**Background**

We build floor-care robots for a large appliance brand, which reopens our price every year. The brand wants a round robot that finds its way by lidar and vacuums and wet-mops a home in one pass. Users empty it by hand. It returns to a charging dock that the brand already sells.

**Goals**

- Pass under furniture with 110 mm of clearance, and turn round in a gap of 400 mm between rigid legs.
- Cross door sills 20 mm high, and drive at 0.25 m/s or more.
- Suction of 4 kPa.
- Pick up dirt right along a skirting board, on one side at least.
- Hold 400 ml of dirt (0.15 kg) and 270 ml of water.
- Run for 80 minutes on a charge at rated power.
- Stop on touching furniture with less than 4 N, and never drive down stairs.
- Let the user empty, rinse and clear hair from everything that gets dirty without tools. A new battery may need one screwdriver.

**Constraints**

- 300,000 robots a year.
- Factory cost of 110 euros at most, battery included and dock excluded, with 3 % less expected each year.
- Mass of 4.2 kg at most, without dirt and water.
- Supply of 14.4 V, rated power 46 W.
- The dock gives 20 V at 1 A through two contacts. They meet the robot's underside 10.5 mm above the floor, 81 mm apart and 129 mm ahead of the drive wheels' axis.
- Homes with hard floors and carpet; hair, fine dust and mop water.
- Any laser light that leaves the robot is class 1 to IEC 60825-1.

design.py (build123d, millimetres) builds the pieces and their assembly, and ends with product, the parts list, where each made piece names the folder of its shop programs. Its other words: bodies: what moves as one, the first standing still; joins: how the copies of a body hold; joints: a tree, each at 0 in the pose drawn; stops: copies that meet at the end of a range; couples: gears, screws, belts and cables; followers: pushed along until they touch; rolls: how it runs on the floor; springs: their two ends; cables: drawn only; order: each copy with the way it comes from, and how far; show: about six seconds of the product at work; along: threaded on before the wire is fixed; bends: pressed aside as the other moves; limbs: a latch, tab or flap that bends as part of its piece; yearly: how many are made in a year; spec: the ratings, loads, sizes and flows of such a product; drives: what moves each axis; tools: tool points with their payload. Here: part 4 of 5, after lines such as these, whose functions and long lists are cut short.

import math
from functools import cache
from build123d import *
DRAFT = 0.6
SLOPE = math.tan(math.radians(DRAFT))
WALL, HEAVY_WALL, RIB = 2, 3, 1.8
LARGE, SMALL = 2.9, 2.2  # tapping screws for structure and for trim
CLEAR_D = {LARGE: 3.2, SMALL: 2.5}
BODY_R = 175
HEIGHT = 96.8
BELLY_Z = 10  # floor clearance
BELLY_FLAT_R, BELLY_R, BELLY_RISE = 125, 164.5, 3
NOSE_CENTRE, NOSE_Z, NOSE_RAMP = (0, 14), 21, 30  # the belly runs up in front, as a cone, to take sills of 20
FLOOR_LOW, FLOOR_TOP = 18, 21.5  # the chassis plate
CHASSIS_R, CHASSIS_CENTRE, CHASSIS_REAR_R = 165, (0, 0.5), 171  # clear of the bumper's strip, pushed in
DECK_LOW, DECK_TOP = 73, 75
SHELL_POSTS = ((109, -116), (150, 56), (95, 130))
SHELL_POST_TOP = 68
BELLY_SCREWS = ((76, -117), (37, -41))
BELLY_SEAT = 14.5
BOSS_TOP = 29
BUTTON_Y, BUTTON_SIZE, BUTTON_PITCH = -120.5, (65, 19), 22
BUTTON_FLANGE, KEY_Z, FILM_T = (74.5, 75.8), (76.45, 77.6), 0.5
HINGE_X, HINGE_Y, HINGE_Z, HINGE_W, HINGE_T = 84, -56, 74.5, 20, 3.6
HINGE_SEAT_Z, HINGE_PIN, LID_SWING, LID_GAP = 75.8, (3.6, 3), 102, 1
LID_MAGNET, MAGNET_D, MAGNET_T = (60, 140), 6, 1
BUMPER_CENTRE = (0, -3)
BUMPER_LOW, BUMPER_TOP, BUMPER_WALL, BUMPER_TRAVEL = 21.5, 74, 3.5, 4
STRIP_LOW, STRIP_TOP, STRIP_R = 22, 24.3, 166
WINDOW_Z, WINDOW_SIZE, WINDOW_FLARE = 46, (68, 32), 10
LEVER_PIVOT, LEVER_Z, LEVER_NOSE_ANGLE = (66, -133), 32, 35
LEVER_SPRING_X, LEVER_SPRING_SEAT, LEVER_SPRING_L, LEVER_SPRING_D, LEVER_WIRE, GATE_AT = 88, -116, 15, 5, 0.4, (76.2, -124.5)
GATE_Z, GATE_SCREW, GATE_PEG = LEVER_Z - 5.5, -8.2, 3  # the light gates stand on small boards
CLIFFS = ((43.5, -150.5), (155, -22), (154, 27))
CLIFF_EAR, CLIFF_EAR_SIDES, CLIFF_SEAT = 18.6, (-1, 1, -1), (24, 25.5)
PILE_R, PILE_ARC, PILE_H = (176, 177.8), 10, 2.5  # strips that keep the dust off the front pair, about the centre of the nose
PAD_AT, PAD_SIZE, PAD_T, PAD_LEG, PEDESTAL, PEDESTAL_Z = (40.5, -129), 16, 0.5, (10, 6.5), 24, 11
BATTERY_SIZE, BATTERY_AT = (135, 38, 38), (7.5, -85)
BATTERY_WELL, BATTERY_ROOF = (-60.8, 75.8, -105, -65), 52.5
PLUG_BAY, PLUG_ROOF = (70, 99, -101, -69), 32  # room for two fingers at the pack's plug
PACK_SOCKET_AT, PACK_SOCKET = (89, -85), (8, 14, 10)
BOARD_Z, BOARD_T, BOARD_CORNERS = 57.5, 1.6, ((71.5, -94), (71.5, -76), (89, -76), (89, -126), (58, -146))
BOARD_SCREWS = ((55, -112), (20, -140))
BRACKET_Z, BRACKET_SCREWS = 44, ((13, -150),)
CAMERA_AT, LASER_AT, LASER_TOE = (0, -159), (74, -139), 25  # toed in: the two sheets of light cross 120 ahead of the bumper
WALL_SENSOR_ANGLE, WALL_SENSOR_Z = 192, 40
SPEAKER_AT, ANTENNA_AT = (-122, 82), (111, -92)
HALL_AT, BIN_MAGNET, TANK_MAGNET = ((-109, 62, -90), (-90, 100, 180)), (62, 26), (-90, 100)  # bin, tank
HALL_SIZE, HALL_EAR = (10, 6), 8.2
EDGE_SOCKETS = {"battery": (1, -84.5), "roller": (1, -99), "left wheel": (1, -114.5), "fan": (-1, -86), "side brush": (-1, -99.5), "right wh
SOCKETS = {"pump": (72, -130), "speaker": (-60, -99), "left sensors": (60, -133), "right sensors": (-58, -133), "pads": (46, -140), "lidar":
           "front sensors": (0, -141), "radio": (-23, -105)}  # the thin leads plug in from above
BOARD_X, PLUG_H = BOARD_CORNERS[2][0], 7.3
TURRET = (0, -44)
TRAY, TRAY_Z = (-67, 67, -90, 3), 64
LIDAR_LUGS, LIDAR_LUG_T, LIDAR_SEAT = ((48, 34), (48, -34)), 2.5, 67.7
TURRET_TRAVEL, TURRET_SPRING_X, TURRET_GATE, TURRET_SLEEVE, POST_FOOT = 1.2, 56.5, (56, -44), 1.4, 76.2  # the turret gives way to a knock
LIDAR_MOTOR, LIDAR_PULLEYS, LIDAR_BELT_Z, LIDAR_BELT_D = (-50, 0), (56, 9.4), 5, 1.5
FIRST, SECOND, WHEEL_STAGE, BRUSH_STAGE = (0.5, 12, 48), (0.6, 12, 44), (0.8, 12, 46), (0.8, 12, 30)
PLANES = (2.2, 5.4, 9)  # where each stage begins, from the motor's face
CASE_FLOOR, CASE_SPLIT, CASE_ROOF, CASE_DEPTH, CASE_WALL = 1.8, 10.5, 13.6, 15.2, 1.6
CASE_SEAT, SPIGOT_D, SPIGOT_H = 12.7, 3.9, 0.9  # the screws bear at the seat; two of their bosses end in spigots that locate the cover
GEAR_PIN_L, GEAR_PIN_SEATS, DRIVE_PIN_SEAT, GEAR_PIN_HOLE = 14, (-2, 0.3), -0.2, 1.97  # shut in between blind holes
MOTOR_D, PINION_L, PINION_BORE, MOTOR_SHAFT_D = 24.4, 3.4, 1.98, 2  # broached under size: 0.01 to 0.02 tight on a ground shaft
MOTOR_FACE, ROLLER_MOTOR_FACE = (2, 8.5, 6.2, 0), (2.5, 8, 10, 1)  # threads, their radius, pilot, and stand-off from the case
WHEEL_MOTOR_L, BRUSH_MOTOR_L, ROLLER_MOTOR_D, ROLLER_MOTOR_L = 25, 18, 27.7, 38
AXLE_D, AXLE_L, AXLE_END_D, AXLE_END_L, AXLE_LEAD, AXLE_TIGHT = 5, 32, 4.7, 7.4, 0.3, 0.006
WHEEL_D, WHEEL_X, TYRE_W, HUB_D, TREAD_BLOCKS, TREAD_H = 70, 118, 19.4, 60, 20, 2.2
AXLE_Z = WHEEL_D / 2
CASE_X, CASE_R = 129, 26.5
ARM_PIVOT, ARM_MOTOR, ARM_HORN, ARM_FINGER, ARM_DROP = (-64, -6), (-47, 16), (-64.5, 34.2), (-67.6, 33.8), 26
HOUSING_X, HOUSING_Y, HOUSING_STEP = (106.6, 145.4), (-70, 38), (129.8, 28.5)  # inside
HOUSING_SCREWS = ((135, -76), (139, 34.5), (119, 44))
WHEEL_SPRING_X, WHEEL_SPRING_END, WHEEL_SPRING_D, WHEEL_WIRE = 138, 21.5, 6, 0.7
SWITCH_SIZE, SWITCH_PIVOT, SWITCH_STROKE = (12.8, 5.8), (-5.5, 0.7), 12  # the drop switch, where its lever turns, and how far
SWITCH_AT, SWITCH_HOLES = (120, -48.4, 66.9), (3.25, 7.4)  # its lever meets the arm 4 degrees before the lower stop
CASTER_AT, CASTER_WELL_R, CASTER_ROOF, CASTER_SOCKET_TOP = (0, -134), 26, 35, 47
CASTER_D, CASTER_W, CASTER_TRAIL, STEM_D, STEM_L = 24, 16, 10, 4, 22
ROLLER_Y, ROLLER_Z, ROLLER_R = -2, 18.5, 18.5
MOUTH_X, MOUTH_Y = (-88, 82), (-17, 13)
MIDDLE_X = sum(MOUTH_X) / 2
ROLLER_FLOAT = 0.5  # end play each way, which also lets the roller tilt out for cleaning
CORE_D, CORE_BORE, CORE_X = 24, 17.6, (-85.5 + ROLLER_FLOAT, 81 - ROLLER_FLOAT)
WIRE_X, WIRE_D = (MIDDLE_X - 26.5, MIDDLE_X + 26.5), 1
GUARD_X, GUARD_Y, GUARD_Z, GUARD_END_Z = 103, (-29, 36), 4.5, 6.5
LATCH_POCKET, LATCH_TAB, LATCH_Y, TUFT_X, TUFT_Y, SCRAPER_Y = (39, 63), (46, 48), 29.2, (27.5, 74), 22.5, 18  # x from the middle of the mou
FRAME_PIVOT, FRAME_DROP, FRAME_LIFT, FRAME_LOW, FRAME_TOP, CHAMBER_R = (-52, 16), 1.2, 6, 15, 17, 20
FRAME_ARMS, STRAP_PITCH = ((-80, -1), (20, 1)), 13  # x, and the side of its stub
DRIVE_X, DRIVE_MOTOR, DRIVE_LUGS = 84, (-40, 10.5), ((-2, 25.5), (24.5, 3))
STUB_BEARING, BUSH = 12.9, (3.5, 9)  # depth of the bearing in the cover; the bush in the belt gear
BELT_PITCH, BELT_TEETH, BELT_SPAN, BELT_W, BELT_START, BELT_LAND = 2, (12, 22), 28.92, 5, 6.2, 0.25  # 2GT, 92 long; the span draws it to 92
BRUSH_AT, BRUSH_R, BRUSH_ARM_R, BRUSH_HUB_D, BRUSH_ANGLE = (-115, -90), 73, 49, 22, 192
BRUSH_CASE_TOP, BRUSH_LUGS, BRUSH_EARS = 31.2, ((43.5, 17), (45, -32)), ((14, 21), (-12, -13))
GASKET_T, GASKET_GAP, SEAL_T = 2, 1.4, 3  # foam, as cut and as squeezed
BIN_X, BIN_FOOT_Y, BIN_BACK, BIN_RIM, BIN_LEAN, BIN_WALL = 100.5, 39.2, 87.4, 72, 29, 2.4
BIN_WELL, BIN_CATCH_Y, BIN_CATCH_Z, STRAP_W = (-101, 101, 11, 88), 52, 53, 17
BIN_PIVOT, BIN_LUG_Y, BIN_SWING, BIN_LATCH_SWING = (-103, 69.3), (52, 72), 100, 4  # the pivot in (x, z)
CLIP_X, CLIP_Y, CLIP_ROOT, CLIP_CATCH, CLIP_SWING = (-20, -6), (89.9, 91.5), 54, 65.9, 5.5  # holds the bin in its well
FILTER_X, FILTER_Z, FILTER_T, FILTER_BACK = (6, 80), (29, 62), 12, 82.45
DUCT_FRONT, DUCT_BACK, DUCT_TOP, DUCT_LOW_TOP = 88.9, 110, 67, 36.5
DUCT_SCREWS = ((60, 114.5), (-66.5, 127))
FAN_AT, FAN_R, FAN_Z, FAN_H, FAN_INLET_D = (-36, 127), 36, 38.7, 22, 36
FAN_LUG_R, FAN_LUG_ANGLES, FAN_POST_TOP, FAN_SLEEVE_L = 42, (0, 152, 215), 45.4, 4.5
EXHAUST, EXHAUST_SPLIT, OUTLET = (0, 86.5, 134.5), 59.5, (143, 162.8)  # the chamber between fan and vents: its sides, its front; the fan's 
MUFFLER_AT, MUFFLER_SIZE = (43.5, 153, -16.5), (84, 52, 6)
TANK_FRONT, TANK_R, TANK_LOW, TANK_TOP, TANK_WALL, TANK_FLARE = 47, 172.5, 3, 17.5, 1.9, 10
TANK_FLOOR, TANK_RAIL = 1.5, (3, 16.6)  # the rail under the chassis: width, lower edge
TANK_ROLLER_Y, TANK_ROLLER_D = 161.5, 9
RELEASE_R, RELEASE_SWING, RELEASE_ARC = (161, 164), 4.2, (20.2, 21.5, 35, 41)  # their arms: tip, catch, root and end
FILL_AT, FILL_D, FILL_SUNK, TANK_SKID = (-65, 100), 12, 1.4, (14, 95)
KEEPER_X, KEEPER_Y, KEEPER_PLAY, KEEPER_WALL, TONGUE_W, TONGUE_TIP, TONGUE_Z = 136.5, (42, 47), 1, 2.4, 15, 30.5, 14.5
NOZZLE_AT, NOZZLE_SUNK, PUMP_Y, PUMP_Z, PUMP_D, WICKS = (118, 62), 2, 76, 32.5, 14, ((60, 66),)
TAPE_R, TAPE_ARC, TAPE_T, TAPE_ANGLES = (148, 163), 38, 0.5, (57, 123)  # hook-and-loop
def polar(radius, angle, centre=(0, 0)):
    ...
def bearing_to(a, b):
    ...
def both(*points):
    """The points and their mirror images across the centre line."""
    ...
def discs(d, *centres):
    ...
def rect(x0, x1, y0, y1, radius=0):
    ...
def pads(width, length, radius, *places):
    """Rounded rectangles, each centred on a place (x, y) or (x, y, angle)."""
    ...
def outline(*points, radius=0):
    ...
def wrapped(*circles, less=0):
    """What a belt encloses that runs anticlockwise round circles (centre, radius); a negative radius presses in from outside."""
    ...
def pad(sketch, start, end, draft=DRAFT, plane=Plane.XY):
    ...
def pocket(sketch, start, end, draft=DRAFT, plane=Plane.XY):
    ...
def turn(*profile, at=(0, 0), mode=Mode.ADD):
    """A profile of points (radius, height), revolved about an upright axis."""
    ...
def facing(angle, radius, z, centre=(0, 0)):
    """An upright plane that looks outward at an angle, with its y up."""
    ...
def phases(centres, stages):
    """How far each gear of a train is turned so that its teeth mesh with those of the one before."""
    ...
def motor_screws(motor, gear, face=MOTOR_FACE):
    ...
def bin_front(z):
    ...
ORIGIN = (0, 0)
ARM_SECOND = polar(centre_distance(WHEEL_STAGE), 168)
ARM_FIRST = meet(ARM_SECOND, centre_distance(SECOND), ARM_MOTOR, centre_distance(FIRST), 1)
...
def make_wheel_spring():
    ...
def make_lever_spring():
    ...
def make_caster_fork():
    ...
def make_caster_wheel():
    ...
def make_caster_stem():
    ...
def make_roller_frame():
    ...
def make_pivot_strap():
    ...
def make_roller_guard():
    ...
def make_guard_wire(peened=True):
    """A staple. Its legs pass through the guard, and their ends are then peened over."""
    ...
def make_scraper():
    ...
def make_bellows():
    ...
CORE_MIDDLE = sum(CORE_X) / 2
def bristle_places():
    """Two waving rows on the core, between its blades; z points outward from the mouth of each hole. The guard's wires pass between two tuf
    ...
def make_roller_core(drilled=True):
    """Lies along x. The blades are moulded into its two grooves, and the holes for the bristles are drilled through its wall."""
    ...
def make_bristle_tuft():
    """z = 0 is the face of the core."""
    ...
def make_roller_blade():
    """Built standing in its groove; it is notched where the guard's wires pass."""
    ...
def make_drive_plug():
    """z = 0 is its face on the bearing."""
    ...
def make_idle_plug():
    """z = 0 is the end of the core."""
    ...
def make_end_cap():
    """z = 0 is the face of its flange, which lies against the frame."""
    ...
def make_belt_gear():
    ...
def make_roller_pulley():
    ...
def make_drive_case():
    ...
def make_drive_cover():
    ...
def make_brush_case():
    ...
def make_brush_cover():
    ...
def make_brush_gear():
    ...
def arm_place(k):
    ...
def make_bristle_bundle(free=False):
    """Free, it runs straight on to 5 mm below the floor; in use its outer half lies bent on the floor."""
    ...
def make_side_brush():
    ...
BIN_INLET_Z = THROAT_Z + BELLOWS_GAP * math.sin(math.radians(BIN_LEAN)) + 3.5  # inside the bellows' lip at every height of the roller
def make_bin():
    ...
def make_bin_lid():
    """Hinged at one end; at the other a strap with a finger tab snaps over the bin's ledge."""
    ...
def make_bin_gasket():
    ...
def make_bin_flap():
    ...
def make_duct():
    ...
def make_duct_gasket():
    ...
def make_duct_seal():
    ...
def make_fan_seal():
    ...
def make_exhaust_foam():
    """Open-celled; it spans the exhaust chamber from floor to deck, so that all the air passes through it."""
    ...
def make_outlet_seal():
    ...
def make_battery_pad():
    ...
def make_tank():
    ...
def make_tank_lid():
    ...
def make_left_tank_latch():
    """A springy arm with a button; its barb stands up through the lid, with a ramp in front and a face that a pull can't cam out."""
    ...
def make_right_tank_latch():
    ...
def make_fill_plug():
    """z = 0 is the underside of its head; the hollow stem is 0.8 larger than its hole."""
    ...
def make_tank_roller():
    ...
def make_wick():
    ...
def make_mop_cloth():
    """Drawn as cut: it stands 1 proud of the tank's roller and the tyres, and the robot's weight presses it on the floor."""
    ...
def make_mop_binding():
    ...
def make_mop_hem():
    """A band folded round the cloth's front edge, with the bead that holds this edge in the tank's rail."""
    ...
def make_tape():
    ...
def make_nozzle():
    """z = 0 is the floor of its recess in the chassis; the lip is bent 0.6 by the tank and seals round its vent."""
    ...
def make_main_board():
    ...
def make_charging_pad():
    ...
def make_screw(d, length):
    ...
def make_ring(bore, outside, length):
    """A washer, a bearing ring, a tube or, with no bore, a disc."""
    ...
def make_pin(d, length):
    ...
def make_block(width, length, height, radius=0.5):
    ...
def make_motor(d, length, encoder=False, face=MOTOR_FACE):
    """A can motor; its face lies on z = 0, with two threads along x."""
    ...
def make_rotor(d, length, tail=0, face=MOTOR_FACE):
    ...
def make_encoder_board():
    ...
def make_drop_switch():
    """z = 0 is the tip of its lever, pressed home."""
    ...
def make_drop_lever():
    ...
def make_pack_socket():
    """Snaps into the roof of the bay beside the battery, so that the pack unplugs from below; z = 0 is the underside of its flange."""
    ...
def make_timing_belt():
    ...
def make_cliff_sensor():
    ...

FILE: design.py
def make_pile_strip():
    """Lies on the nose, across its x axis."""
    (inner, outer), ramp = PILE_R, lambda radius: NOSE_Z + (radius - BELLY_R - NOSE_CENTRE[1]) * math.tan(math.radians(NOSE_RAMP))
    with BuildPart() as strip:
        with BuildSketch(Plane.XZ.rotated((0, 0, -PILE_ARC / 2))):
            add(outline((inner, ramp(inner)), (outer, ramp(outer)), (outer + 2, ramp(outer + 2) - PILE_H), (inner, ramp(inner) - PILE_H)))
        revolve(axis=Axis.Z, revolution_arc=PILE_ARC)
    return strip.part


def make_light_gate():
    with BuildPart() as gate:
        pad(rect(GATE_SCREW - 3, 5, -3, 3, 0.5) - discs(CLEAR_D[SMALL], (GATE_SCREW, 0)), 0, 1, 0)
        pad(pads(10, 6, 0.5, ORIGIN), 1, 7, 0)
        pocket(pads(4.4, 8, 0, ORIGIN), 1.8, 7, 0)
        pocket(discs(1.6, (GATE_PEG, 0)), 0, 1.5, 0)
    return gate.part


def make_hall_sensor():
    with BuildPart() as sensor:
        pad(pads(*HALL_SIZE, 0.5, ORIGIN), FLOOR_TOP, FLOOR_TOP + 6, 0)
        pad(wrapped((ORIGIN, 2.6), ((HALL_EAR, 0), 2.6)) - discs(CLEAR_D[SMALL], (HALL_EAR, 0)), *CLIFF_SEAT, 0)
    return sensor.part


def make_camera():
    with BuildPart() as camera:
        pad(pads(16, 7, 0.5, ORIGIN), 0, 10, 0)
        add(Solid.make_cylinder(3.5, 3, Plane((0, -3.5, 5), z_dir=(0, -1, 0))))
    return camera.part


def make_line_laser():
    with BuildPart() as laser:
        pad(pads(8, 13, 0.5, ORIGIN), 0, 8, 0)
        add(Solid.make_cylinder(3, 3, Plane((0, -6.5, 4), z_dir=(0, -1, 0))))
    return laser.part


def make_speaker():
    with BuildPart() as speaker:
        turn((0, 0), (11, 0), (14, 1.5), (14, 5), (12, 5), (4, 3), (0, 3.6))
    return speaker.part


def make_pump():
    """Lies along z in its rubber sleeve; the outlet points to -z."""
    with BuildPart() as pump:
        turn((0.8, -5), (1.6, -5), (1.6, 0), (PUMP_D / 2, 0), (PUMP_D / 2, 4), (PUMP_D / 2 + 1, 4), (PUMP_D / 2 + 1, 32), (PUMP_D / 2 - 1, 32), (PUMP_D / 2 - 1, 38), (0, 38), (0, 2), (0.8, 2))
    return pump.part


def make_air_tube():
    rise, run = PUMP_Z + 0.5 - FLOOR_LOW - 4.8, PUMP_Y - NOZZLE_AT[1] - 0.5
    with BuildPart() as tube:
        with BuildLine(Plane.YZ):
            FilletPolyline((0, 0), (0, rise), (run, rise), radius=5.5)
        sweep(discs(5) - discs(3.1))
    return tube.part


def make_filter():
    width, height = FILTER_X[1] - FILTER_X[0] + 6, FILTER_Z[1] + 3 - FLOOR_TOP - BIN_WALL
    with BuildPart() as block:
        pad(pads(width, FILTER_T, 0.5, ORIGIN), 0, height, 0)
        pleats = [outline((x - 1.7, side * FILTER_T / 2), (x + 1.7, side * FILTER_T / 2), (x, -side * (FILTER_T / 2 - 2))) for side in (1, -1) for x in range(side - 33, 35, 4)]
        pocket(Sketch() + pleats, FILTER_Z[0] - FLOOR_TOP - BIN_WALL, height - 3, 0)
    return block.part


def make_fan_housing():
    scroll = lambda less: wrapped(((0, -2), FAN_R - 2), ((-2, 2), FAN_R - 2), less=less) + rect(0, FAN_R - 2 + 4 * less, 16 + less, FAN_R - 0.2 - less)
    lugs = [polar(FAN_LUG_R, angle) for angle in FAN_LUG_ANGLES]
    lug_z = FAN_POST_TOP + 1.5 - FAN_Z
    with BuildPart() as fan:
        pad(scroll(0), 0, FAN_H, 0)
        pad(Sketch() + [wrapped((lug, 5.5), (polar(FAN_R - 8, bearing_to(ORIGIN, lug)), 7)) for lug in lugs] - discs(6, *lugs), lug_z, lug_z + 2, 0)
        pocket(scroll(1.6), 1.6, FAN_H - 1.6, 0)
        pocket(discs(FAN_INLET_D - 4), 0, 1.6, 0)
        pad(discs(46), FAN_H, FAN_H + 2.5, 0)  # motor board
        pad(outline(*(polar(22, angle) for angle in (90, 210, 330)), radius=4), FAN_H + 2.5, FAN_H + 4, 0)
        pad(pads(5, 10, 0, (-17, 8)), FAN_H + 2.5, FAN_H + 7, 0)  # keyed socket
        pad(discs(20), FAN_H - 1.6, FAN_H - 9, 0)  # stator and bearings
        pocket(discs(3.04), FAN_H - 9, FAN_H + 2, 0)
    return fan.part


def make_fan_impeller():
    with BuildPart() as impeller:
        turn((0, 9), (12, 9), (13, 13), (28, 15), (28, 16.2), (11.4, 16.2), (11, 12.6), (1.5, 12.6), (1.5, FAN_H + 1.6), (0, FAN_H + 1.6))
        blades = [outline(polar(15, a), polar(15, a + 4), polar(22, a + 28), polar(27.8, a + 52), polar(27.8, a + 50), polar(22, a + 25)) for a in range(0, 360, 40)]
        pad(Sketch() + blades, 4, 15.5, 0)
        pad(discs(56) - discs(FAN_INLET_D - 5), 3, 4, 0)
    return impeller.part


def make_grommet():
    with BuildPart() as grommet:
        turn((2, 0), (4.5, 0), (4.5, 1.5), (3, 1.5), (3, 3.5), (4.5, 3.5), (4.5, 5), (2, 5))
    return grommet.part


def make_lidar_base():
    tub = lambda less: wrapped((LIDAR_MOTOR, 14), (ORIGIN, 35), less=less)
    lugs = both(*LIDAR_LUGS)
    with BuildPart() as base:
        pad(tub(0), 0, 8, 0)
        pad(Sketch() + [wrapped((lug, 5), (polar(28, bearing_to(ORIGIN, lug)), 8)) for lug in lugs] - discs(CLEAR_D[LARGE], *lugs), 0, LIDAR_LUG_T, 0)
        pocket(tub(1.6) - discs(36), 2, 8, 0)
        pad(discs(42), 0, -5, 0)  # power coil, light link and board
        pad(pads(4, 13, 0, (14, 0)), -5, -9, 0)  # keyed socket
        pocket(discs(32), 0.5, 8, 0)
        pocket(discs(28), -2, 0.5, 0)
        pocket(discs(MOTOR_FACE[2] + 0.1, LIDAR_MOTOR), 0, 2, 0)
    return base.part


def make_lidar_head():
    groove, top = LIDAR_PULLEYS[0] / 2 - LIDAR_BELT_D / 2, HEIGHT - WALL - 1.5 - TRAY_Z
    with BuildPart() as head:
        turn((6, 0), (10, 0), (10, 7.5), (11.5, 7.5), (11.5, 8.6), (25, 8.6), (25, 3), (groove + 1.4, 3), (groove, LIDAR_BELT_Z - 0.6), (groove, LIDAR_BELT_Z + 0.6),
             (groove + 1.4, 7), (groove + 1.4, 9), (31, 9), (31, top - 1), (30, top), (0, top), (0, 10), (6, 10))
        for angle, d in ((-112, 8), (-68, 10)):  # laser and receiver
            add(Solid.make_cone(d / 2 - 1.5, d / 2, 9, facing(angle, 22.5, 20.5)), mode=Mode.SUBTRACT)
    return head.part


def make_lidar_pulley():
    groove = LIDAR_PULLEYS[1] / 2 - LIDAR_BELT_D / 2
    with BuildPart() as pulley:
        turn((0, -8), (1, -8), (1, 3), (groove + 1.4, 3), (groove, LIDAR_BELT_Z - 0.6), (groove, LIDAR_BELT_Z + 0.6), (groove + 1.4, 7), (0, 7))
    return pulley.part


def make_lidar_motor():
    with BuildPart() as motor:
        pad(discs(MOTOR_D), 0, -12.5, 0)
        pad(discs(MOTOR_FACE[2]), 0, 1.6, 0)
        pocket(discs(MOTOR_SHAFT_D + 0.04), 1.6, -9, 0)
    return motor.part


def make_lidar_belt():
    path = wrapped((LIDAR_MOTOR, LIDAR_PULLEYS[1] / 2), (ORIGIN, LIDAR_PULLEYS[0] / 2)).wire()
    with BuildPart() as belt:
        sweep(Plane(path @ 0, z_dir=path % 0) * discs(LIDAR_BELT_D - 0.04), path)
    return belt.part


# ---------------------------------------------------------------- placing
def at(point, z=0, angle=0):
    return Location((point[0], point[1], z), (0, 0, angle))


def inverted(point, z, angle=0):
    """With the piece's z pointing down."""
    return Location((point[0], point[1], z), (180, 0, angle))


def across(side, x, y, z, angle=0):
    """With the piece's z pointing to the left (1) or to the right (-1)."""
    return Plane((x, y, z), x_dir=(0, 1, 0), z_dir=(side, 0, 0)).location * Rot(0, 0, side * angle)


def backward(x, y, z):
    return Plane((x, y, z), x_dir=(1, 0, 0), z_dir=(0, 1, 0)).location


def on_arm(side, depth, point=ORIGIN, angle=0, way=1):
    return across(side * way, side * (CASE_X + depth), point[0], AXLE_Z + point[1], angle)


def on_drive(depth, point=ORIGIN, angle=0):
    return across(1, DRIVE_X + depth, ROLLER_Y + point[0], ROLLER_Z + point[1], angle)


def on_brush(depth, point=ORIGIN, angle=0):
    return inverted((BRUSH_AT[0] + point[0], BRUSH_AT[1] - point[1]), BRUSH_CASE_TOP - depth, angle)


def xyz(place):
    return [round(v, 3) for v in place.position]


SIDES = (1, -1)
ARM_PHASES = phases(ARM_TRAIN, (FIRST, SECOND, WHEEL_STAGE))
BRUSH_PHASES = phases(BRUSH_TRAIN, (FIRST, SECOND, BRUSH_STAGE))
DRIVE_PHASES = phases((DRIVE_MOTOR, DRIVE_CLUSTER), (FIRST,))
BRUSH_TURN = -BRUSH_PHASES[3] + 12 * round((BRUSH_ANGLE + BRUSH_PHASES[3]) / 12)  # the nearest tooth of the output gear
ROLLER_AT = Location((CORE_MIDDLE, ROLLER_Y, ROLLER_Z), (90, 0, 0))
BRISTLES = [ROLLER_AT * place for place in bristle_places()]
BATTERY_LOW = BELLY_Z + HEAVY_WALL
BRACKET_TOP = BRACKET_Z + 2.5
WALL_SENSOR_AT = polar(CHASSIS_R - 3.2, WALL_SENSOR_ANGLE)
LIDAR_MOTOR_AT = (TURRET[0] + LIDAR_MOTOR[0], TURRET[1] + LIDAR_MOTOR[1])
SWITCHES = [Plane((side * SWITCH_AT[0], *SWITCH_AT[1:]), x_dir=(side, 0, 0), z_dir=(0, 1, 0)).location for side in SIDES]
LEVER_OPEN = Pos(SWITCH_PIVOT[0], 0, SWITCH_PIVOT[1]) * Rot(0, SWITCH_STROKE, 0) * Pos(-SWITCH_PIVOT[0], 0, -SWITCH_PIVOT[1])
FLAP_PLANE = Plane((MIDDLE_X, bin_front(BIN_INLET_Z + 3) + BIN_WALL / math.cos(math.radians(BIN_LEAN)), BIN_INLET_Z + 3), x_dir=(-1, 0, 0), z_dir=THROAT_PLANE.z_dir)
BIN_LIFT = DECK_TOP - FLOOR_TOP + 1.5
FILTER_MIDDLE = (sum(FILTER_X) / 2, sum(FILTER_Z) / 2)
FILTER_AT = Location((FILTER_MIDDLE[0], FILTER_BACK, FLOOR_TOP + BIN_WALL), (-DRAFT, 0, 0))  # it leans as the bin's wall does

if __name__ == "__main__":
    large, large_long, small = make_screw(LARGE, 9.5), make_screw(LARGE, 13), make_screw(SMALL, 6.5)
    motor_screw, magnet, duct_seal = make_screw(MOTOR_FACE[0], 4), make_ring(0, MAGNET_D, MAGNET_T), make_duct_seal()
    pinion, first_gear, second_gear, wheel_gear, wheel_axle = make_motor_pinion(), make_first_gear(), make_second_gear(), make_wheel_gear(), make_wheel_axle()
    hub, tyre, felt, gear_pin = make_wheel_hub(), make_tyre(), make_felt_ring(), make_pin(2, GEAR_PIN_L)
    inner_ring, outer_ring = make_ring(5, 6.9, 5), make_ring(7, 11, 5)
    wheel_motor, wheel_rotor = make_motor(MOTOR_D, WHEEL_MOTOR_L, True), make_rotor(MOTOR_D, WHEEL_MOTOR_L, 4.5)
    encoder, drop_switch, drop_lever, wheel_spring = make_encoder_board(), make_drop_switch(), make_drop_lever(), make_wheel_spring()
    recess, lever, lever_spring, gate, cliff = make_recess_window(), make_bumper_lever(), make_lever_spring(), make_light_gate(), make_cliff_sensor()
    hinge, strap, bristles, blade, bundle = make_lid_hinge(), make_pivot_strap(), make_bristle_tuft(), make_roller_blade(), make_bristle_bundle()
    contact, laser, grommet, wick, battery_pad = make_charging_pad(), make_line_laser(), make_grommet(), make_wick(), make_battery_pad()
    ARM_BEARINGS = [on_arm(side, depth) for side in SIDES for depth in (-10, -3)] + [on_drive(0)]
    SMALL_BEARINGS = [across(1, MOUTH_X[0] + ROLLER_FLOAT - 1.65, ROLLER_Y, ROLLER_Z), on_drive(STUB_BEARING)]
    assembly = Compound(children=[
        Location() * make_chassis(),  # Chassis-1
        Location() * make_bottom_cover(),  # Bottom cover-1
        Location() * make_top_shell(),  # Top shell-1
        Location() * make_rear_wall(),  # Rear wall-1

        Location() * make_front_cover(),  # Front cover-1
        Location() * make_lid(),  # Lid-1
        *[across(1, side * HINGE_X, HINGE_Y, HINGE_Z) * hinge for side in SIDES],  # Lid hinge
        at((0, BUTTON_Y)) * make_button_strip(),  # Button strip-1
        at((0, BUTTON_Y), KEY_Z[1]) * make_button_film(),  # Button film-1
        at(TURRET) * make_turret_base(),  # Turret base-1
        at(TURRET) * make_turret_cap(),  # Turret cap-1
        *[at(TURRET) * inverted(post, POST_FOOT - 1.6) * small for post in CAP_POSTS],  # Cap screw
        *[at(place, TRAY_Z + LIDAR_LUG_T) * make_ring(3.1, 4, TURRET_SLEEVE) for place in LIDAR_SCREWS],  # Turret sleeve
        *[at(place, TRAY_Z + LIDAR_LUG_T + TURRET_SLEEVE) * large for place in LIDAR_SCREWS],  # Lidar screw
        *[at(place, SHELL_POST_TOP + 1.5) * large for place in both(*SHELL_POSTS)],  # Shell screw
        *[inverted(place, BELLY_SEAT) * large for place in both(*BELLY_SCREWS)],  # Bottom screw
        Location() * make_bumper(),  # Bumper-1
        Location() * make_bumper_strip(),  # Bumper strip-1
        *[inverted(place, STRIP_LOW + 1.1) * small for place in STRIP_SCREWS],  # Strip screw
        facing(-90, FACE_R, WINDOW_Z, BUMPER_CENTRE).location * make_front_window(),  # Front window-1
        *[facing(angle, FACE_R, WINDOW_Z, BUMPER_CENTRE).location * recess for angle in RECESS_PLACES],  # Recess window
        *[Location((side * LEVER_PIVOT[0], LEVER_PIVOT[1], LEVER_Z), (0, 90 - side * 90, 0)) * lever for side in SIDES],  # Bumper lever
        *[at(place, LEVER_Z + 3.2) * make_ring(2.4, 7, 0.5) for place in both(LEVER_PIVOT)],  # Lever washer
        *[at(place, LEVER_Z + 3.7) * small for place in both(LEVER_PIVOT)],  # Lever screw
        *[backward(side * LEVER_SPRING_X, LEVER_SPRING_SEAT - LEVER_SPRING_L, LEVER_Z) * lever_spring for side in SIDES],  # Lever spring
        *[backward(side * TURRET_SPRING_X, TURRET_SPRING_Y, TURRET_SPRING_Z) * lever_spring for side in SIDES],  # Lever spring
        *[at(place, z, place[2]) * gate for place, z in GATES],  # Light gate
        *[at(place, z + 1) * small for place, (_, z) in zip(GATE_SCREWS, GATES)],  # Sensor screw
        *[at(place, CLIFF_SEAT[1]) * small for place in HALL_SCREWS],  # Sensor screw
        *[at(place, rise, place[2]) * cliff for place, rise in zip(CLIFF_PLACES, CLIFF_RISES)],  # Cliff sensor
        *[at(place, CLIFF_SEAT[1] + rise) * small for place, rise in zip(CLIFF_SCREWS, CLIFF_RISES)],  # Cliff screw
        *[at(NOSE_CENTRE, 0, bearing_to(NOSE_CENTRE, place)) * make_pile_strip() for place in both(CLIFFS[0])],  # Pile strip
        *[at(place, PEDESTAL_Z - PAD_T) * contact for place in both(PAD_AT)],  # Charging pad
        at(ORIGIN, BRACKET_Z) * make_sensor_bracket(),  # Sensor bracket-1
        *[at(place, BRACKET_TOP) * large for place in both(*BRACKET_SCREWS)],  # Bracket screw
        at(CAMERA_AT, BRACKET_TOP) * make_camera(),  # Camera-1
        *[at(place, BRACKET_TOP, place[2]) * laser for place in LASERS],  # Line laser
        at(WALL_SENSOR_AT, WALL_SENSOR_Z, WALL_SENSOR_ANGLE) * make_block(6, 14, 12),  # Wall sensor-1
        at(ORIGIN, BOARD_Z) * make_main_board(),  # Main board-1
        *[at(place, BOARD_Z + BOARD_T) * large for place in both(*BOARD_SCREWS)],  # Board screw
        at(BATTERY_AT, BATTERY_LOW) * make_block(*BATTERY_SIZE, 1.5),  # Battery-1
        at(PACK_SOCKET_AT, PLUG_ROOF + HEAVY_WALL) * make_pack_socket(),  # Pack socket-1
        *[at((BATTERY_AT[0] + side * 45, BATTERY_AT[1]), BATTERY_ROOF - 2) * battery_pad for side in SIDES],  # Battery pad
        at(SPEAKER_AT, FLOOR_TOP) * make_speaker(),  # Speaker-1
        at(ANTENNA_AT, FLOOR_TOP) * make_block(9, 32, 0.6),  # Antenna-1
        *[at(place, 0, place[2]) * make_hall_sensor() for place in HALL_AT],  # Hall sensor
        at(TURRET, TRAY_Z) * make_lidar_base(),  # Lidar base-1
        at(TURRET, TRAY_Z + 0.5) * make_ring(23.8, 32, 7),  # Lidar outer ring-1
        at(TURRET, TRAY_Z + 0.5) * make_ring(20, 23.6, 7),  # Lidar inner ring-1
        at(TURRET, TRAY_Z) * make_lidar_head(),  # Lidar head-1
        at(LIDAR_MOTOR_AT, TRAY_Z) * make_lidar_motor(),  # Lidar motor-1
        at(LIDAR_MOTOR_AT, TRAY_Z) * make_lidar_pulley(),  # Lidar pulley-1
        at(TURRET, TRAY_Z + LIDAR_BELT_Z) * make_lidar_belt(),  # Lidar belt-1
        Location() * make_left_wheel_housing(),  # Left wheel housing-1
        Location() * make_right_wheel_housing(),  # Right wheel housing-1
        *[at(place, BOSS_TOP + WALL) * large for place in both(*HOUSING_SCREWS)],  # Housing screw
        *[on_arm(side, HOUSING_X[1] + WALL - 42 - CASE_X, ARM_PIVOT) * make_pin(3, 42) for side in SIDES],  # Pivot pin
        *[backward(side * WHEEL_SPRING_X, ARM_HORN[0] + 4.5, AXLE_Z + ARM_HORN[1]) * wheel_spring for side in SIDES],  # Wheel spring
        *[place * drop_switch for place in SWITCHES],  # Drop switch
        *[place * LEVER_OPEN * drop_lever for place in SWITCHES],  # Drop lever
        on_arm(1, 0) * make_left_gear_case(),  # Left gear case-1
        on_arm(-1, 0) * make_right_gear_case(),  # Right gear case-1
        on_arm(1, 0) * make_left_gear_cover(),  # Left gear cover-1
        on_arm(-1, 0) * make_right_gear_cover(),  # Right gear cover-1
        *[on_arm(side, CASE_SEAT, place) * small for side in SIDES for place in ARM_SCREWS],  # Case screw
        *[on_drive(CASE_SEAT, place) * small for place in DRIVE_SCREWS],  # Case screw
        *[on_brush(CASE_SEAT, place) * small for place in BRUSH_SCREWS],  # Case screw
        *[on_arm(side, 0, ARM_MOTOR, bearing_to(ARM_MOTOR, ARM_FIRST) + 90) * wheel_motor for side in SIDES],  # Wheel motor
        *[on_arm(side, 0, ARM_MOTOR) * wheel_rotor for side in SIDES],  # Wheel rotor
        *[on_arm(side, -WHEEL_MOTOR_L - 0.4, ARM_MOTOR, 90 - side * 90) * encoder for side in SIDES],  # Encoder board
        *[on_arm(side, -WHEEL_MOTOR_L - 4.3, ARM_MOTOR) * make_ring(MOTOR_SHAFT_D, 11, 2.2) for side in SIDES],  # Encoder magnet
        *[on_arm(side, CASE_FLOOR, place) * motor_screw for side in SIDES for place in motor_screws(ARM_MOTOR, ARM_FIRST)],  # Motor screw
        *[on_drive(CASE_FLOOR, place) * make_screw(ROLLER_MOTOR_FACE[0], 6) for place in motor_screws(DRIVE_MOTOR, DRIVE_CLUSTER, ROLLER_MOTOR_FACE)],  # Roller motor screw
        *[on_brush(CASE_FLOOR, place) * motor_screw for place in motor_screws(BRUSH_MOTOR, BRUSH_FIRST)],  # Motor screw
        *[place * pinion for place in (on_arm(1, 1.9, ARM_MOTOR), on_arm(-1, 1.9, ARM_MOTOR), on_drive(1.9, DRIVE_MOTOR), on_brush(1.9, BRUSH_MOTOR))],  # Motor pinion
        *[on_arm(side, PLANES[0], ARM_FIRST, ARM_PHASES[1]) * first_gear for side in SIDES],  # First gear
        on_brush(PLANES[0], BRUSH_FIRST, BRUSH_PHASES[1]) * first_gear,  # First gear-3
        *[on_arm(side, PLANES[1], ARM_SECOND, ARM_PHASES[2]) * second_gear for side in SIDES],  # Second gear
        on_brush(PLANES[1], BRUSH_SECOND, BRUSH_PHASES[2]) * second_gear,  # Second gear-3
        *[on_arm(side, PLANES[2], ORIGIN, ARM_PHASES[3]) * wheel_gear for side in SIDES],  # Wheel gear
        *[on_arm(side, depth, place) * gear_pin for side in SIDES for depth, place in zip(GEAR_PIN_SEATS, (ARM_FIRST, ARM_SECOND))],  # Gear pin
        *[place * gear_pin for place in (on_drive(DRIVE_PIN_SEAT, DRIVE_CLUSTER), *map(on_brush, GEAR_PIN_SEATS, (BRUSH_FIRST, BRUSH_SECOND)))],  # Gear pin
        *[place * inner_ring for place in ARM_BEARINGS],  # Inner ring
        *[place * outer_ring for place in ARM_BEARINGS],  # Outer ring
        *[across(side, side * (WHEEL_X + AXLE_IN_HUB), 0, AXLE_Z) * wheel_axle for side in SIDES],  # Wheel axle
        on_drive(5 + AXLE_END_L - AXLE_L) * make_axle(),  # Axle-1
        *[on_arm(side, -11) * felt for side in SIDES],  # Felt ring
        on_brush(CASE_DEPTH) * felt,  # Felt ring-3
        *[across(side, side * WHEEL_X, 0, AXLE_Z) * hub for side in SIDES],  # Wheel hub
        *[across(side, side * WHEEL_X, 0, AXLE_Z) * tyre for side in SIDES],  # Tyre
        at(CASTER_AT) * make_caster_fork(),  # Caster fork-1
        at(CASTER_AT, CASTER_SOCKET_TOP + 0.3) * make_caster_stem(),  # Caster stem-1
        across(1, 0, CASTER_AT[1] + CASTER_TRAIL, CASTER_D / 2) * make_caster_wheel(),  # Caster wheel-1
        across(1, -12, CASTER_AT[1] + CASTER_TRAIL, CASTER_D / 2) * make_pin(3, 24),  # Caster pin-1
        Location() * make_roller_frame(),  # Roller frame-1
        *[at(place, FLOOR_LOW) * strap for place in STRAPS],  # Pivot strap
        *[inverted(place, FLOOR_LOW - 3.4) * large for place in STRAP_SCREWS],  # Strap screw
        Location() * make_roller_guard(),  # Roller guard-1
        *[at((x, ROLLER_Y), GUARD_Z + WIRE_D / 2) * make_guard_wire() for x in WIRE_X],  # Guard wire
        backward(MIDDLE_X, SCRAPER_Y - 0.5, GUARD_Z - 1.45) * make_scraper(),  # Scraper-1
        *[at((MIDDLE_X + x, y), GUARD_Z - 2.5) * make_block(8, 5.5, 2.5) for x, y in both(*[(x, TUFT_Y) for x in TUFT_X])],  # Tuft
        THROAT_PLANE.location * make_bellows(),  # Bellows-1
        ROLLER_AT * make_roller_core(),  # Roller core-1
        *[place * bristles for place in BRISTLES],  # Bristle tuft
        *[ROLLER_AT * Rot(angle, 0, 0) * blade for angle in (0, 180)],  # Roller blade
        on_drive(0, ORIGIN, 90) * make_drive_plug(),  # Drive plug-1
        across(1, CORE_X[0], ROLLER_Y, ROLLER_Z) * make_idle_plug(),  # Idle plug-1
        across(1, MOUTH_X[0] + ROLLER_FLOAT - 2, ROLLER_Y, ROLLER_Z) * make_pin(3, 12),  # Idle pin-1
        across(1, MOUTH_X[0] + ROLLER_FLOAT + 0.15, ROLLER_Y, ROLLER_Z) * make_end_cap(),  # End cap-1
        *[place * make_ring(3, 4.3, 3) for place in SMALL_BEARINGS],  # Cap inner ring
        *[place * make_ring(4.4, 7, 3) for place in SMALL_BEARINGS],  # Cap outer ring
        on_drive(0) * make_drive_case(),  # Drive case-1
        on_drive(0) * make_drive_cover(),  # Drive cover-1
        *[on_drive(WALL, place) * large for place in DRIVE_LUGS],  # Drive screw
        on_drive(-ROLLER_MOTOR_FACE[3], DRIVE_MOTOR, bearing_to(DRIVE_MOTOR, DRIVE_CLUSTER) + 90) * make_motor(ROLLER_MOTOR_D, ROLLER_MOTOR_L, False, ROLLER_MOTOR_FACE),  # Roller motor-1
        on_drive(-ROLLER_MOTOR_FACE[3], DRIVE_MOTOR) * make_rotor(ROLLER_MOTOR_D, ROLLER_MOTOR_L, 0, ROLLER_MOTOR_FACE),  # Roller rotor-1
        on_drive(PLANES[0], DRIVE_CLUSTER, DRIVE_PHASES[1]) * make_belt_gear(),  # Belt gear-1
        on_drive(PLANES[0] + 0.15, DRIVE_CLUSTER) * make_ring(2.03, *BUSH),  # Gear bush-1
        on_drive(5) * make_roller_pulley(),  # Roller pulley-1
        on_drive(BELT_START) * make_timing_belt(),  # Timing belt-1
        on_brush(0) * make_brush_case(),  # Brush case-1
        on_brush(0) * make_brush_cover(),  # Brush cover-1
        *[inverted(place, BRUSH_CASE_TOP - CASE_DEPTH) * large for place in BRUSH_MOUNTS],  # Brush screw
        on_brush(0, BRUSH_MOTOR, bearing_to(BRUSH_MOTOR, BRUSH_FIRST) + 90) * make_motor(MOTOR_D, BRUSH_MOTOR_L),  # Brush motor-1
        on_brush(0, BRUSH_MOTOR) * make_rotor(MOTOR_D, BRUSH_MOTOR_L),  # Brush rotor-1
        on_brush(PLANES[2], ORIGIN, -BRUSH_TURN) * make_brush_gear(),  # Brush gear-1
        at(BRUSH_AT, 0, BRUSH_TURN) * make_side_brush(),  # Side brush-1
        *[at(BRUSH_AT, 0, BRUSH_TURN) * arm_place(k) * bundle for k in range(3)],  # Bristle bundle
        Location() * make_bin(),  # Bin-1
        Location() * make_bin_lid(),  # Bin lid-1
        *[backward(BIN_PIVOT[0], y, BIN_PIVOT[1]) * make_pin(2, 12) for y in (BIN_LUG_Y[0] - 4.1, BIN_LUG_Y[1] - 7.9)],  # Bin pin
        at(ORIGIN, BIN_TOP - GASKET_T) * make_bin_gasket(),  # Bin gasket-1
        FLAP_PLANE.location * make_bin_flap(),  # Bin flap-1
        FILTER_AT * at((0, -FILTER_T / 2)) * make_filter(),  # Filter-1
        across(1, 0.6 - BIN_X, *BIN_MAGNET) * magnet,  # Magnet-1
        at(TANK_MAGNET, TANK_TOP - MAGNET_T) * magnet,  # Magnet-2
        *[at(place, z) * magnet for z in (DECK_TOP - MAGNET_T, DECK_TOP) for place in both(LID_MAGNET)],  # Magnet
        Location() * make_duct(),  # Duct-1
        at(ORIGIN, DUCT_LOW - GASKET_T) * make_duct_gasket(),  # Duct gasket-1
        *[at(place, BOSS_TOP + WALL) * large for place in DUCT_SCREWS],  # Duct screw
        backward(FILTER_MIDDLE[0], DUCT_FRONT + (FILTER_MIDDLE[1] - DUCT_LOW) * SLOPE, FILTER_MIDDLE[1]) * Rot(180 - DRAFT, 0, 0) * duct_seal,  # Duct seal-1
        FILTER_AT * backward(0, 0, FILTER_MIDDLE[1] - FLOOR_TOP - BIN_WALL) * duct_seal,  # Duct seal-2
        at(FAN_AT, DUCT_LOW_TOP) * make_fan_seal(),  # Fan seal-1
        at(FAN_AT, FAN_Z) * make_fan_housing(),  # Fan housing-1
        at(FAN_AT, FAN_Z) * make_fan_impeller(),  # Fan impeller-1
        *[at(place, FAN_POST_TOP) * grommet for place in FAN_POSTS],  # Grommet
        *[at(place, FAN_POST_TOP) * make_ring(3.1, 4, FAN_SLEEVE_L) for place in FAN_POSTS],  # Fan sleeve
        *[at(place, FAN_POST_TOP + FAN_SLEEVE_L) * large_long for place in FAN_POSTS],  # Fan screw
        at(MUFFLER_AT, 0, MUFFLER_AT[2]) * backward(0, -MUFFLER_SIZE[2] / 2, FLOOR_TOP + MUFFLER_SIZE[1] / 2) * make_exhaust_foam(),  # Exhaust foam-1
        across(1, FAN_AT[0] + FAN_R - 2, sum(OUTLET) / 2, FAN_Z + FAN_H / 2) * make_outlet_seal(),  # Outlet seal-1
        backward(NOZZLE_AT[0], PUMP_Y, PUMP_Z + 0.5) * make_pump(),  # Pump-1
        at(NOZZLE_AT, FLOOR_LOW + NOZZLE_SUNK) * make_nozzle(),  # Nozzle-1
        at(NOZZLE_AT, FLOOR_LOW + 4.8) * make_air_tube(),  # Air tube-1
        Location() * make_tank(),  # Tank-1
        Location() * make_tank_lid(),  # Tank lid-1
        Location() * make_left_tank_latch(),  # Left tank latch-1
        Location() * make_right_tank_latch(),  # Right tank latch-1
        at(FILL_AT, TANK_TOP - FILL_SUNK) * make_fill_plug(),  # Fill plug-1
        *[at(place, TANK_LOW + TANK_FLOOR) * wick for place in both(*WICKS)],  # Wick
        across(1, 0, TANK_ROLLER_Y, TANK_ROLLER_D / 2) * make_tank_roller(),  # Tank roller-1
        across(1, -6, TANK_ROLLER_Y, TANK_ROLLER_D / 2) * make_pin(2, 12),  # Tank pin-1
        *[at(ORIGIN, TANK_LOW + TAPE_T, angle) * make_tape() for angle in TAPE_ANGLES],  # Hook tape
        *[at(ORIGIN, TANK_LOW, angle) * make_tape() for angle in TAPE_ANGLES],  # Loop tape
        Location() * make_mop_cloth(),  # Mop cloth-1
        Location() * make_mop_hem(),  # Mop hem-1
        Location() * make_mop_binding(),  # Mop binding-1
    ])


# ---------------------------------------------------------------- the product
def copies(name, *numbers):
    return [f"{name}-{n}" for n in numbers]


def run(name, first, last):
    return copies(name, *range(first, last + 1))


def made(name, material, finish, **more):
    return {name: {"folder": name.lower().replace(" ", "_"), "material": material, "finish": finish, **more}}


def bought(name, what, material=None, finish=None, grams=None, **more):
    facts = {"bought": what, "material": material, "finish": finish, "grams": grams, **more}
    return {name: {key: value for key, value in facts.items() if value is not None}}


def put(names, way=None, travel=60, **more):
    return {"put": [names] if isinstance(names, str) else names, **({"from": way, "travel": travel} if way else {}), **more}


def hinge_joint(name, on, place, axis, **more):
    return {"name": name, "type": "hinge", "on": on, "moves": name, "at": place, "axis": axis, **more}


def mesh(follows, drive, stage, pinion, wheel):
    return {"follows": follows, "drive": drive, "ratio": -stage[2] / stage[1], "between": [pinion, wheel]}


def lead(d, colour, *points, side=1, cores=2, leaves=None):
    """Cores that lie side by side in the width d, through points (x, y, z) of the frame or (body, x, y, z); side -1 mirrors them. The second core is the return."""
    points = [p if isinstance(p[0], str) else ("frame", *p) for p in points]
    spots = [Vector(side * p[1], p[2], p[3]) for p in points]
    runs = [(b - a).normalized() for a, b in zip(spots, spots[1:])]
    ways = [(before + after).normalized() for before, after in zip(runs[:1] + runs, runs + runs[-1:])]
    ways[0] = Vector(leaves) if leaves else ways[0]
    aside, stations = runs[0].cross(Vector(0, 0, 1)), []
    for (body, *_), spot, way in zip(points, spots, ways):
        aside = (aside - way * aside.dot(way)).normalized()
        stations.append((body, spot, aside * (cores - 1) * d / 4, way))
    short = lambda vector: [round(v, 3) for v in vector]
    return [{"d": d / cores, "finish": f"{tint} plastic", "through": [[body, short(spot + offset * sign), short(way)] for body, spot, offset, way in stations]}
            for tint, sign in ((colour, 1), ("black", -1))[:cores]]


def plugged(name, d, colour, *points, side=1, cores=2):
    """A lead that leaves its plug on the main board straight: outward at an edge, else upward. The points are given as on the left side."""
    top = BOARD_Z + BOARD_T
    if name in EDGE_SOCKETS:
        return lead(d, colour, (BOARD_X + 2, EDGE_SOCKETS[name][1], top + 3), *points, side=side, cores=cores, leaves=(side, 0, 0))
    return lead(d, colour, (abs(SOCKETS[name][0]), SOCKETS[name][1], top + PLUG_H), *points, side=side, cores=cores, leaves=(0, 0, 1))


UP, DOWN, LEFT, RIGHT, FRONT, BACK = [0, 0, 1], [0, 0, -1], [1, 0, 0], [-1, 0, 0], [0, -1, 0], [0, 1, 0]
SATIN, GLOSS, BLACK, SMOKE = "#2c2d2f plastic", "#17191c plastic", "#1b1b1c plastic", "#0b0b0d plastic"
ACETAL, WHITE, ORANGE = "acetal (POM)", "white plastic", "#f0401a plastic"
MOTOR_THREADS, ROLLER_THREADS = ([{"male": False, "d": d, "pitch": pitch, "from": [x, 0, 0], "to": [x, 0, -2 * d]} for x in (radius, -radius)]
                                 for (d, radius, _, _), pitch in ((MOTOR_FACE, 0.4), (ROLLER_MOTOR_FACE, 0.45)))
WHEEL_MOTOR = "brushed DC motor 24.4 x 25, 14.4 V 5 W, 5400 rpm, with 8-pole Hall encoder"
ROLLER_MOTOR = "brushed DC motor 385, 14.4 V 12 W, 11000 rpm, ordered with a 2 mm shaft"
BRUSH_MOTOR_NAME = "brushed DC motor 24.4 x 18, 14.4 V 2 W, 7000 rpm"
LIDAR = "360 degree triangulation lidar, 5 V 2 W, 300 rpm, with motor, belt and bearing"
FAN = "brushless DC motor with suction fan, 14.4 V 30 W, 25000 rpm, 4000 Pa"
DROP_SWITCH = "subminiature lever microswitch 12.8 x 5.8, 3 A"
KEY_NAMES = ("spot key", "power key", "dock key")
TAPE = "hook-and-loop tape 15 wide, cut to an arc"

PIECES = {}

for entry in (
    *[made(name, "ABS", BLACK) for name in ("Chassis", "Bottom cover", "Bumper strip", "Left wheel housing", "Right wheel housing", "Left gear case", "Right gear case",
                                            "Left gear cover", "Right gear cover", "Wheel hub", "Roller frame", "Drive case", "Drive cover", "Brush case", "Brush cover", "Duct")],
    *[made(name, "ABS", SATIN) for name in ("Top shell", "Rear wall", "Bumper", "Roller guard")],
    *[made(name, "ABS", GLOSS) for name in ("Front cover", "Lid")],
    *[made(name, "PC", SMOKE) for name in ("Front window", "Recess window")],
    made("Lid hinge", "PC-ABS", BLACK), made("Button strip", "PC", "#26262b plastic"), made("Turret base", "PC-ABS", SMOKE), made("Turret cap", "PC-ABS", SATIN), made("Sensor bracket", "PA6-GF30", BLACK),
    *[made(name, ACETAL, WHITE) for name in ("First gear", "Wheel gear", "Belt gear", "Roller pulley", "Brush gear", "Drive plug", "Pivot strap")],
    *[made(name, ACETAL, BLACK) for name in ("Bumper lever", "Caster wheel", "End cap", "Tank roller")],
    *[made(name, ACETAL, "#8d8f93 plastic") for name in ("Left tank latch", "Right tank latch")],
    made("Second gear", "PA6", "#e6dfc8 plastic"), made("Caster fork", "PA6", BLACK), made("Roller core", "ABS", ORANGE), made("Idle plug", "ABS", ORANGE),
    made("Tyre", "TPE", "black rubber"), made("Side brush", "TPE", "black rubber"), made("Roller blade", "TPE", "#f0401a rubber"),
    *[made(name, "rubber EPDM", "black rubber") for name in ("Bellows", "Scraper", "Bin flap")],
    made("Fill plug", "silicone", "grey rubber"), made("Nozzle", "silicone", "grey rubber"),
    made("Bin", "ABS", "clear"), made("Bin lid", "ABS", "clear"), made("Tank", "ABS", "#6d6a68 plastic"), made("Tank lid", "ABS", "#6d6a68 plastic"),
    *[made(name, "foam", "dark grey foam") for name in ("Duct seal", "Duct gasket", "Bin gasket", "Fan seal", "Outlet seal", "Exhaust foam", "Battery pad")],
    made("Button film", "PVC", "#26262b plastic", flexible=True),
    made("Felt ring", "felt", "grey felt"), made("Wick", "felt", "white felt"), made("Mop cloth", "fabric", "#cfcdc8 fabric"),
    made("Motor pinion", "brass C360", "brass"), *[made(name, "stainless steel 304", "steel") for name in ("Axle", "Wheel axle", "Caster stem")], made("Guard wire", "stainless steel 304", "steel", set=True),
    made("Wheel spring", "spring steel", "steel"), made("Lever spring", "spring steel", "steel"), made("Charging pad", "brass C260", "nickel"), made("Main board", "FR4", "green"),
    *[bought(name, "TAPPING 2.9x9.5", finish="blackened steel") for name in ("Lidar screw", "Shell screw", "Bottom screw", "Bracket screw", "Housing screw", "Strap screw", "Drive screw", "Brush screw", "Duct screw", "Board screw")],
    *[bought(name, "TAPPING 2.2x6.5", finish="blackened steel") for name in ("Cap screw", "Strip screw", "Lever screw", "Case screw", "Cliff screw", "Sensor screw")],
    bought("Fan screw", "TAPPING 2.9x13"), bought("Motor screw", "ISO7045 M2x4"), bought("Roller motor screw", "ISO7045 M2.5x6"),  # the motors' screws have a patch of thread lock
    bought("Lever washer", "large washer 2.4 x 7 x 0.5", "steel", "zinc steel", 0.1), bought("Fan sleeve", "brass spacer sleeve 3.1 x 4 x 4.5", "brass", "brass", 0.2),
    bought("Turret sleeve", "brass spacer sleeve 3.1 x 4 x 1.4", "brass", "brass", 0.06), bought("Bin pin", "grooved pin 2 x 12, ISO 8740", "stainless steel 303", "steel", 0.3),
    bought("Gear pin", "ISO2338 2x14"), bought("Pivot pin", "ISO2338 3x42"), bought("Caster pin", "ISO2338 3x24"), bought("Idle pin", "ISO2338 3x12"), bought("Tank pin", "ISO2338 2x12"),
    bought("Inner ring", "BEARING 685"), bought("Outer ring", "BEARING 685"), bought("Cap inner ring", "BEARING 683"), bought("Cap outer ring", "BEARING 683"),
    bought("Gear bush", "oil-filled sintered bronze bush 2 x 3.5 x 9", "sintered bronze", "bronze", 0.4),
    bought("Wheel motor", WHEEL_MOTOR, "steel", "zinc steel", 38, threads=MOTOR_THREADS), bought("Wheel rotor", WHEEL_MOTOR, "steel", "steel", 18),
    bought("Encoder board", WHEEL_MOTOR, "FR4", "green", 2), bought("Encoder magnet", WHEEL_MOTOR, "ferrite", "dark grey", 1),
    bought("Roller motor", ROLLER_MOTOR, "steel", "zinc steel", 56, threads=ROLLER_THREADS), bought("Roller rotor", ROLLER_MOTOR, "steel", "steel", 30),
    bought("Brush motor", BRUSH_MOTOR_NAME, "steel", "zinc steel", 24, threads=MOTOR_THREADS), bought("Brush rotor", BRUSH_MOTOR_NAME, "steel", "steel", 8),
    bought("Timing belt", "timing belt round-tooth 2 mm, 5 wide, endless, 92 long, 46 teeth", "rubber", "black rubber", 0.6, flexible=True),
    bought("Lidar base", LIDAR, "PC", BLACK, 55), bought("Lidar head", LIDAR, "PC", BLACK, 65), bought("Lidar outer ring", LIDAR, "steel", "steel", 11), bought("Lidar inner ring", LIDAR, "steel", "steel", 7),
    bought("Lidar motor", LIDAR, "steel", "zinc steel", 22), bought("Lidar pulley", LIDAR, "acetal", ORANGE, 1), bought("Lidar belt", LIDAR, "rubber", "#f0401a rubber", 0.4, flexible=True),
    bought("Fan housing", FAN, "PBT-GF30", WHITE, 125), bought("Fan impeller", FAN, "PBT-GF30", BLACK, 35), bought("Grommet", "rubber grommet 4 x 6 x 9", "rubber", "black rubber", 0.3),
    bought("Battery", "lithium-ion pack 4S2P of 18650 cells, 14.4 V 5200 mAh, with protection, fuse and thermistor", "PVC", "#1e7fd6 plastic", 400),
    bought("Pack socket", "snap-in panel connector, 3 poles, 10 A each", "PA6", WHITE, 1),
    bought("Pump", "diaphragm air pump 5 V 0.5 W in a rubber sleeve", "rubber", "grey rubber", 16), bought("Air tube", "silicone tube 3 x 5", "silicone", "clear", 0.4, tube=5),
    bought("Cliff sensor", "infrared cliff sensor module 3.3 V", "PC", "#aeb2b8 plastic", 4), bought("Wall sensor", "infrared wall sensor module 3.3 V", "PC", SMOKE, 2),
    bought("Light gate", "slotted light gate module 3.3 V", "PC", BLACK, 1), bought("Hall sensor", "Hall switch module 3.3 V", "PBT", BLACK, 1),
    bought("Drop switch", DROP_SWITCH, "PBT", BLACK, 0.7), bought("Drop lever", DROP_SWITCH, "stainless steel 304", "steel", 0.1), bought("Magnet", "neodymium disc magnet 6 x 1", "steel", "nickel", 0.2),
    bought("Camera", "infrared camera module with dock receivers, 3.3 V", "PC", SMOKE, 5), bought("Line laser", "infrared line laser module 3.3 V 0.1 W, class 1", "aluminium", SMOKE, 4),
    bought("Speaker", "mylar voice speaker, 28 mm round, 8 ohm 1 W", "steel", "zinc steel", 5.4), bought("Antenna", "adhesive 2.4 GHz antenna", "FR4", "black", 0.5),
    bought("Filter", "washable pleated filter of polyester fleece with mesh, 80 x 41 x 12", "fabric", "white", 14),
    bought("Bristle tuft", "nylon bristle tuft, 2.5 across, with its anchor wire", "PA6", "black", 0.05), bought("Bristle bundle", "nylon bristle bundle", "PA6", "black", 0.2, flexible=True),
    bought("Hook tape", TAPE, "fabric", "black"), bought("Loop tape", TAPE, "fabric", "white"),
    bought("Mop hem", "keder band with a 3 mm bead", "fabric", "#d9d8d4 fabric", 4), bought("Mop binding", "polyester edge binding 3.5 wide", "fabric", "#dcdad5 fabric", 2),
    bought("Tuft", "nylon bristle pad 8 x 5.5", "PA6", "black", 0.1), bought("Pile strip", "self-adhesive nylon pile strip, 31 long", "PA6", "black", 0.1),
):
    PIECES.update(entry)

BODIES = {
    "frame": ["Chassis-1"],
    "lid": ["Lid-1", *run("Lid hinge", 1, 2), *run("Magnet", 5, 6)],
    "turret": ["Turret base-1", "Turret cap-1", *run("Cap screw", 1, 4)],
    "bin": ["Bin-1", "Bin flap-1", "Magnet-1", "Filter-1", "Duct seal-2", *run("Bin pin", 1, 2)], "bin lid": ["Bin lid-1", "Bin gasket-1"],
    "bumper": ["Bumper-1", "Bumper strip-1", "Front window-1", *run("Strip screw", 1, 6), *run("Recess window", 1, 4)],
    "caster": ["Caster fork-1", "Caster stem-1", "Caster pin-1"], "caster wheel": ["Caster wheel-1"],
    "roller frame": ["Roller frame-1", "Roller guard-1", "Scraper-1", "Bellows-1", "End cap-1", *run("Cap outer ring", 1, 2), "Drive case-1", "Drive cover-1", "Roller motor-1", "Timing belt-1", "Outer ring-5",
                     "Gear pin-5", *run("Guard wire", 1, 2), *run("Tuft", 1, 4), *run("Drive screw", 1, 2), *run("Case screw", 13, 15), *run("Roller motor screw", 1, 2)],
    "roller": ["Roller core-1", "Drive plug-1", "Idle plug-1", "Idle pin-1", *run("Cap inner ring", 1, 2), "Inner ring-5", "Axle-1", "Roller pulley-1", *run("Bristle tuft", 1, len(BRISTLES)), *run("Roller blade", 1, 2)],
    "belt gear": ["Belt gear-1", "Gear bush-1"], "roller rotor": ["Roller rotor-1", "Motor pinion-3"],
    "side brush": ["Side brush-1", "Brush gear-1", *run("Bristle bundle", 1, 3)],
    "brush second gear": ["Second gear-3"], "brush first gear": ["First gear-3"], "brush rotor": ["Brush rotor-1", "Motor pinion-4"],
    "lidar": ["Lidar head-1", "Lidar inner ring-1"], "lidar rotor": ["Lidar pulley-1"], "fan": ["Fan impeller-1"], "tank roller": ["Tank roller-1"],
    "tank": ["Tank-1", "Tank lid-1", "Left tank latch-1", "Right tank latch-1", "Fill plug-1", "Tank pin-1", "Magnet-2", "Mop cloth-1", "Mop hem-1", "Mop binding-1",
             *run("Wick", 1, 2), *run("Hook tape", 1, 2), *run("Loop tape", 1, 2)],
}
BIN_OUT = {"lid": LID_SWING, "bin clip": CLIP_SWING, "bin": BIN_LIFT}
JOINTS = [
    hinge_joint("lid", "frame", [0, HINGE_Y, HINGE_Z], LEFT, range=[0, LID_SWING], holds_by="hand"),  # open, it leans past upright on its lugs; shut, magnets hold it
    {"name": "turret", "type": "slide", "on": "frame", "moves": "turret", "at": [*TURRET, LIDAR_SEAT], "axis": BACK, "range": [0, TURRET_TRAVEL]},
    {"name": "bin", "type": "slide", "on": "frame", "moves": "bin", "at": [0, BIN_CATCH_Y, BIN_CATCH_Z], "axis": UP, "range": [0, BIN_LIFT], "comes_out": True,
     "after": {"lid": LID_SWING, "bin clip": CLIP_SWING}, "holds_by": "hand"},  # let go, it drops home, and its clip catches
    hinge_joint("bin lid", "bin", [BIN_PIVOT[0], sum(BIN_LUG_Y) / 2, BIN_PIVOT[1]], FRONT, range=[0, BIN_SWING], holds_by=["Bin lid-1", "Bin-1"],
                after={**BIN_OUT, "bin latch": BIN_LATCH_SWING}),
    {"name": "bumper", "type": "slide", "on": "frame", "moves": "bumper", "at": [0, -BODY_R, LEVER_Z], "axis": BACK, "range": [0, BUMPER_TRAVEL]},  # a knock from the side also swings it a little
    hinge_joint("caster", "frame", [*CASTER_AT, CASTER_ROOF + 6], UP),
    hinge_joint("caster wheel", "caster", [0, CASTER_AT[1] + CASTER_TRAIL, CASTER_D / 2], LEFT),
    hinge_joint("roller frame", "frame", [FRAME_ARMS[1][0], *FRAME_PIVOT], LEFT, range=[-FRAME_DROP, FRAME_LIFT], holds_by="load", lifted=True),  # it floats on the floor
    hinge_joint("roller", "roller frame", xyz(on_drive(2.5)), LEFT),
    hinge_joint("belt gear", "roller frame", xyz(on_drive(6, DRIVE_CLUSTER)), LEFT),
    hinge_joint("roller rotor", "roller frame", xyz(on_drive(0, DRIVE_MOTOR)), LEFT),
    *[hinge_joint(name, "frame", xyz(on_brush(6, place)), UP) for name, place in zip(("side brush", "brush second gear", "brush first gear", "brush rotor"), BRUSH_TRAIN[::-1])],
    hinge_joint("lidar", "frame", [*TURRET, TRAY_Z + 4], UP), hinge_joint("lidar rotor", "frame", [*LIDAR_MOTOR_AT, TRAY_Z], UP),
    hinge_joint("fan", "frame", [*FAN_AT, FAN_Z + FAN_H], UP),
    {"name": "tank", "type": "slide", "on": "frame", "moves": "tank", "at": [0, sum(KEEPER_Y) / 2, TONGUE_Z + 1.5], "axis": BACK, "range": [0, TANK_R - TONGUE_TIP], "comes_out": True,
     "after": {"left release": RELEASE_SWING, "right release": RELEASE_SWING}, "holds_by": ["Left tank latch-1", "Chassis-1"]},  # the right latch catches as the left one does
    hinge_joint("tank roller", "tank", [0, TANK_ROLLER_Y, TANK_ROLLER_D / 2], LEFT),
]
COUPLES = [
    {"follows": "belt gear", "drive": "roller", "between": ["Belt gear-1", "Roller pulley-1"], "belt": "Timing belt-1"},
    mesh("roller rotor", "belt gear", FIRST, "Motor pinion-3", "Belt gear-1"),
    mesh("brush second gear", "side brush", BRUSH_STAGE, "Second gear-3", "Brush gear-1"),
    mesh("brush first gear", "brush second gear", SECOND, "First gear-3", "Second gear-3"),
    mesh("brush rotor", "brush first gear", FIRST, "Motor pinion-4", "First gear-3"),
    {"follows": "lidar rotor", "drive": "lidar", "between": ["Lidar pulley-1", "Lidar head-1"], "belt": "Lidar belt-1"},
]
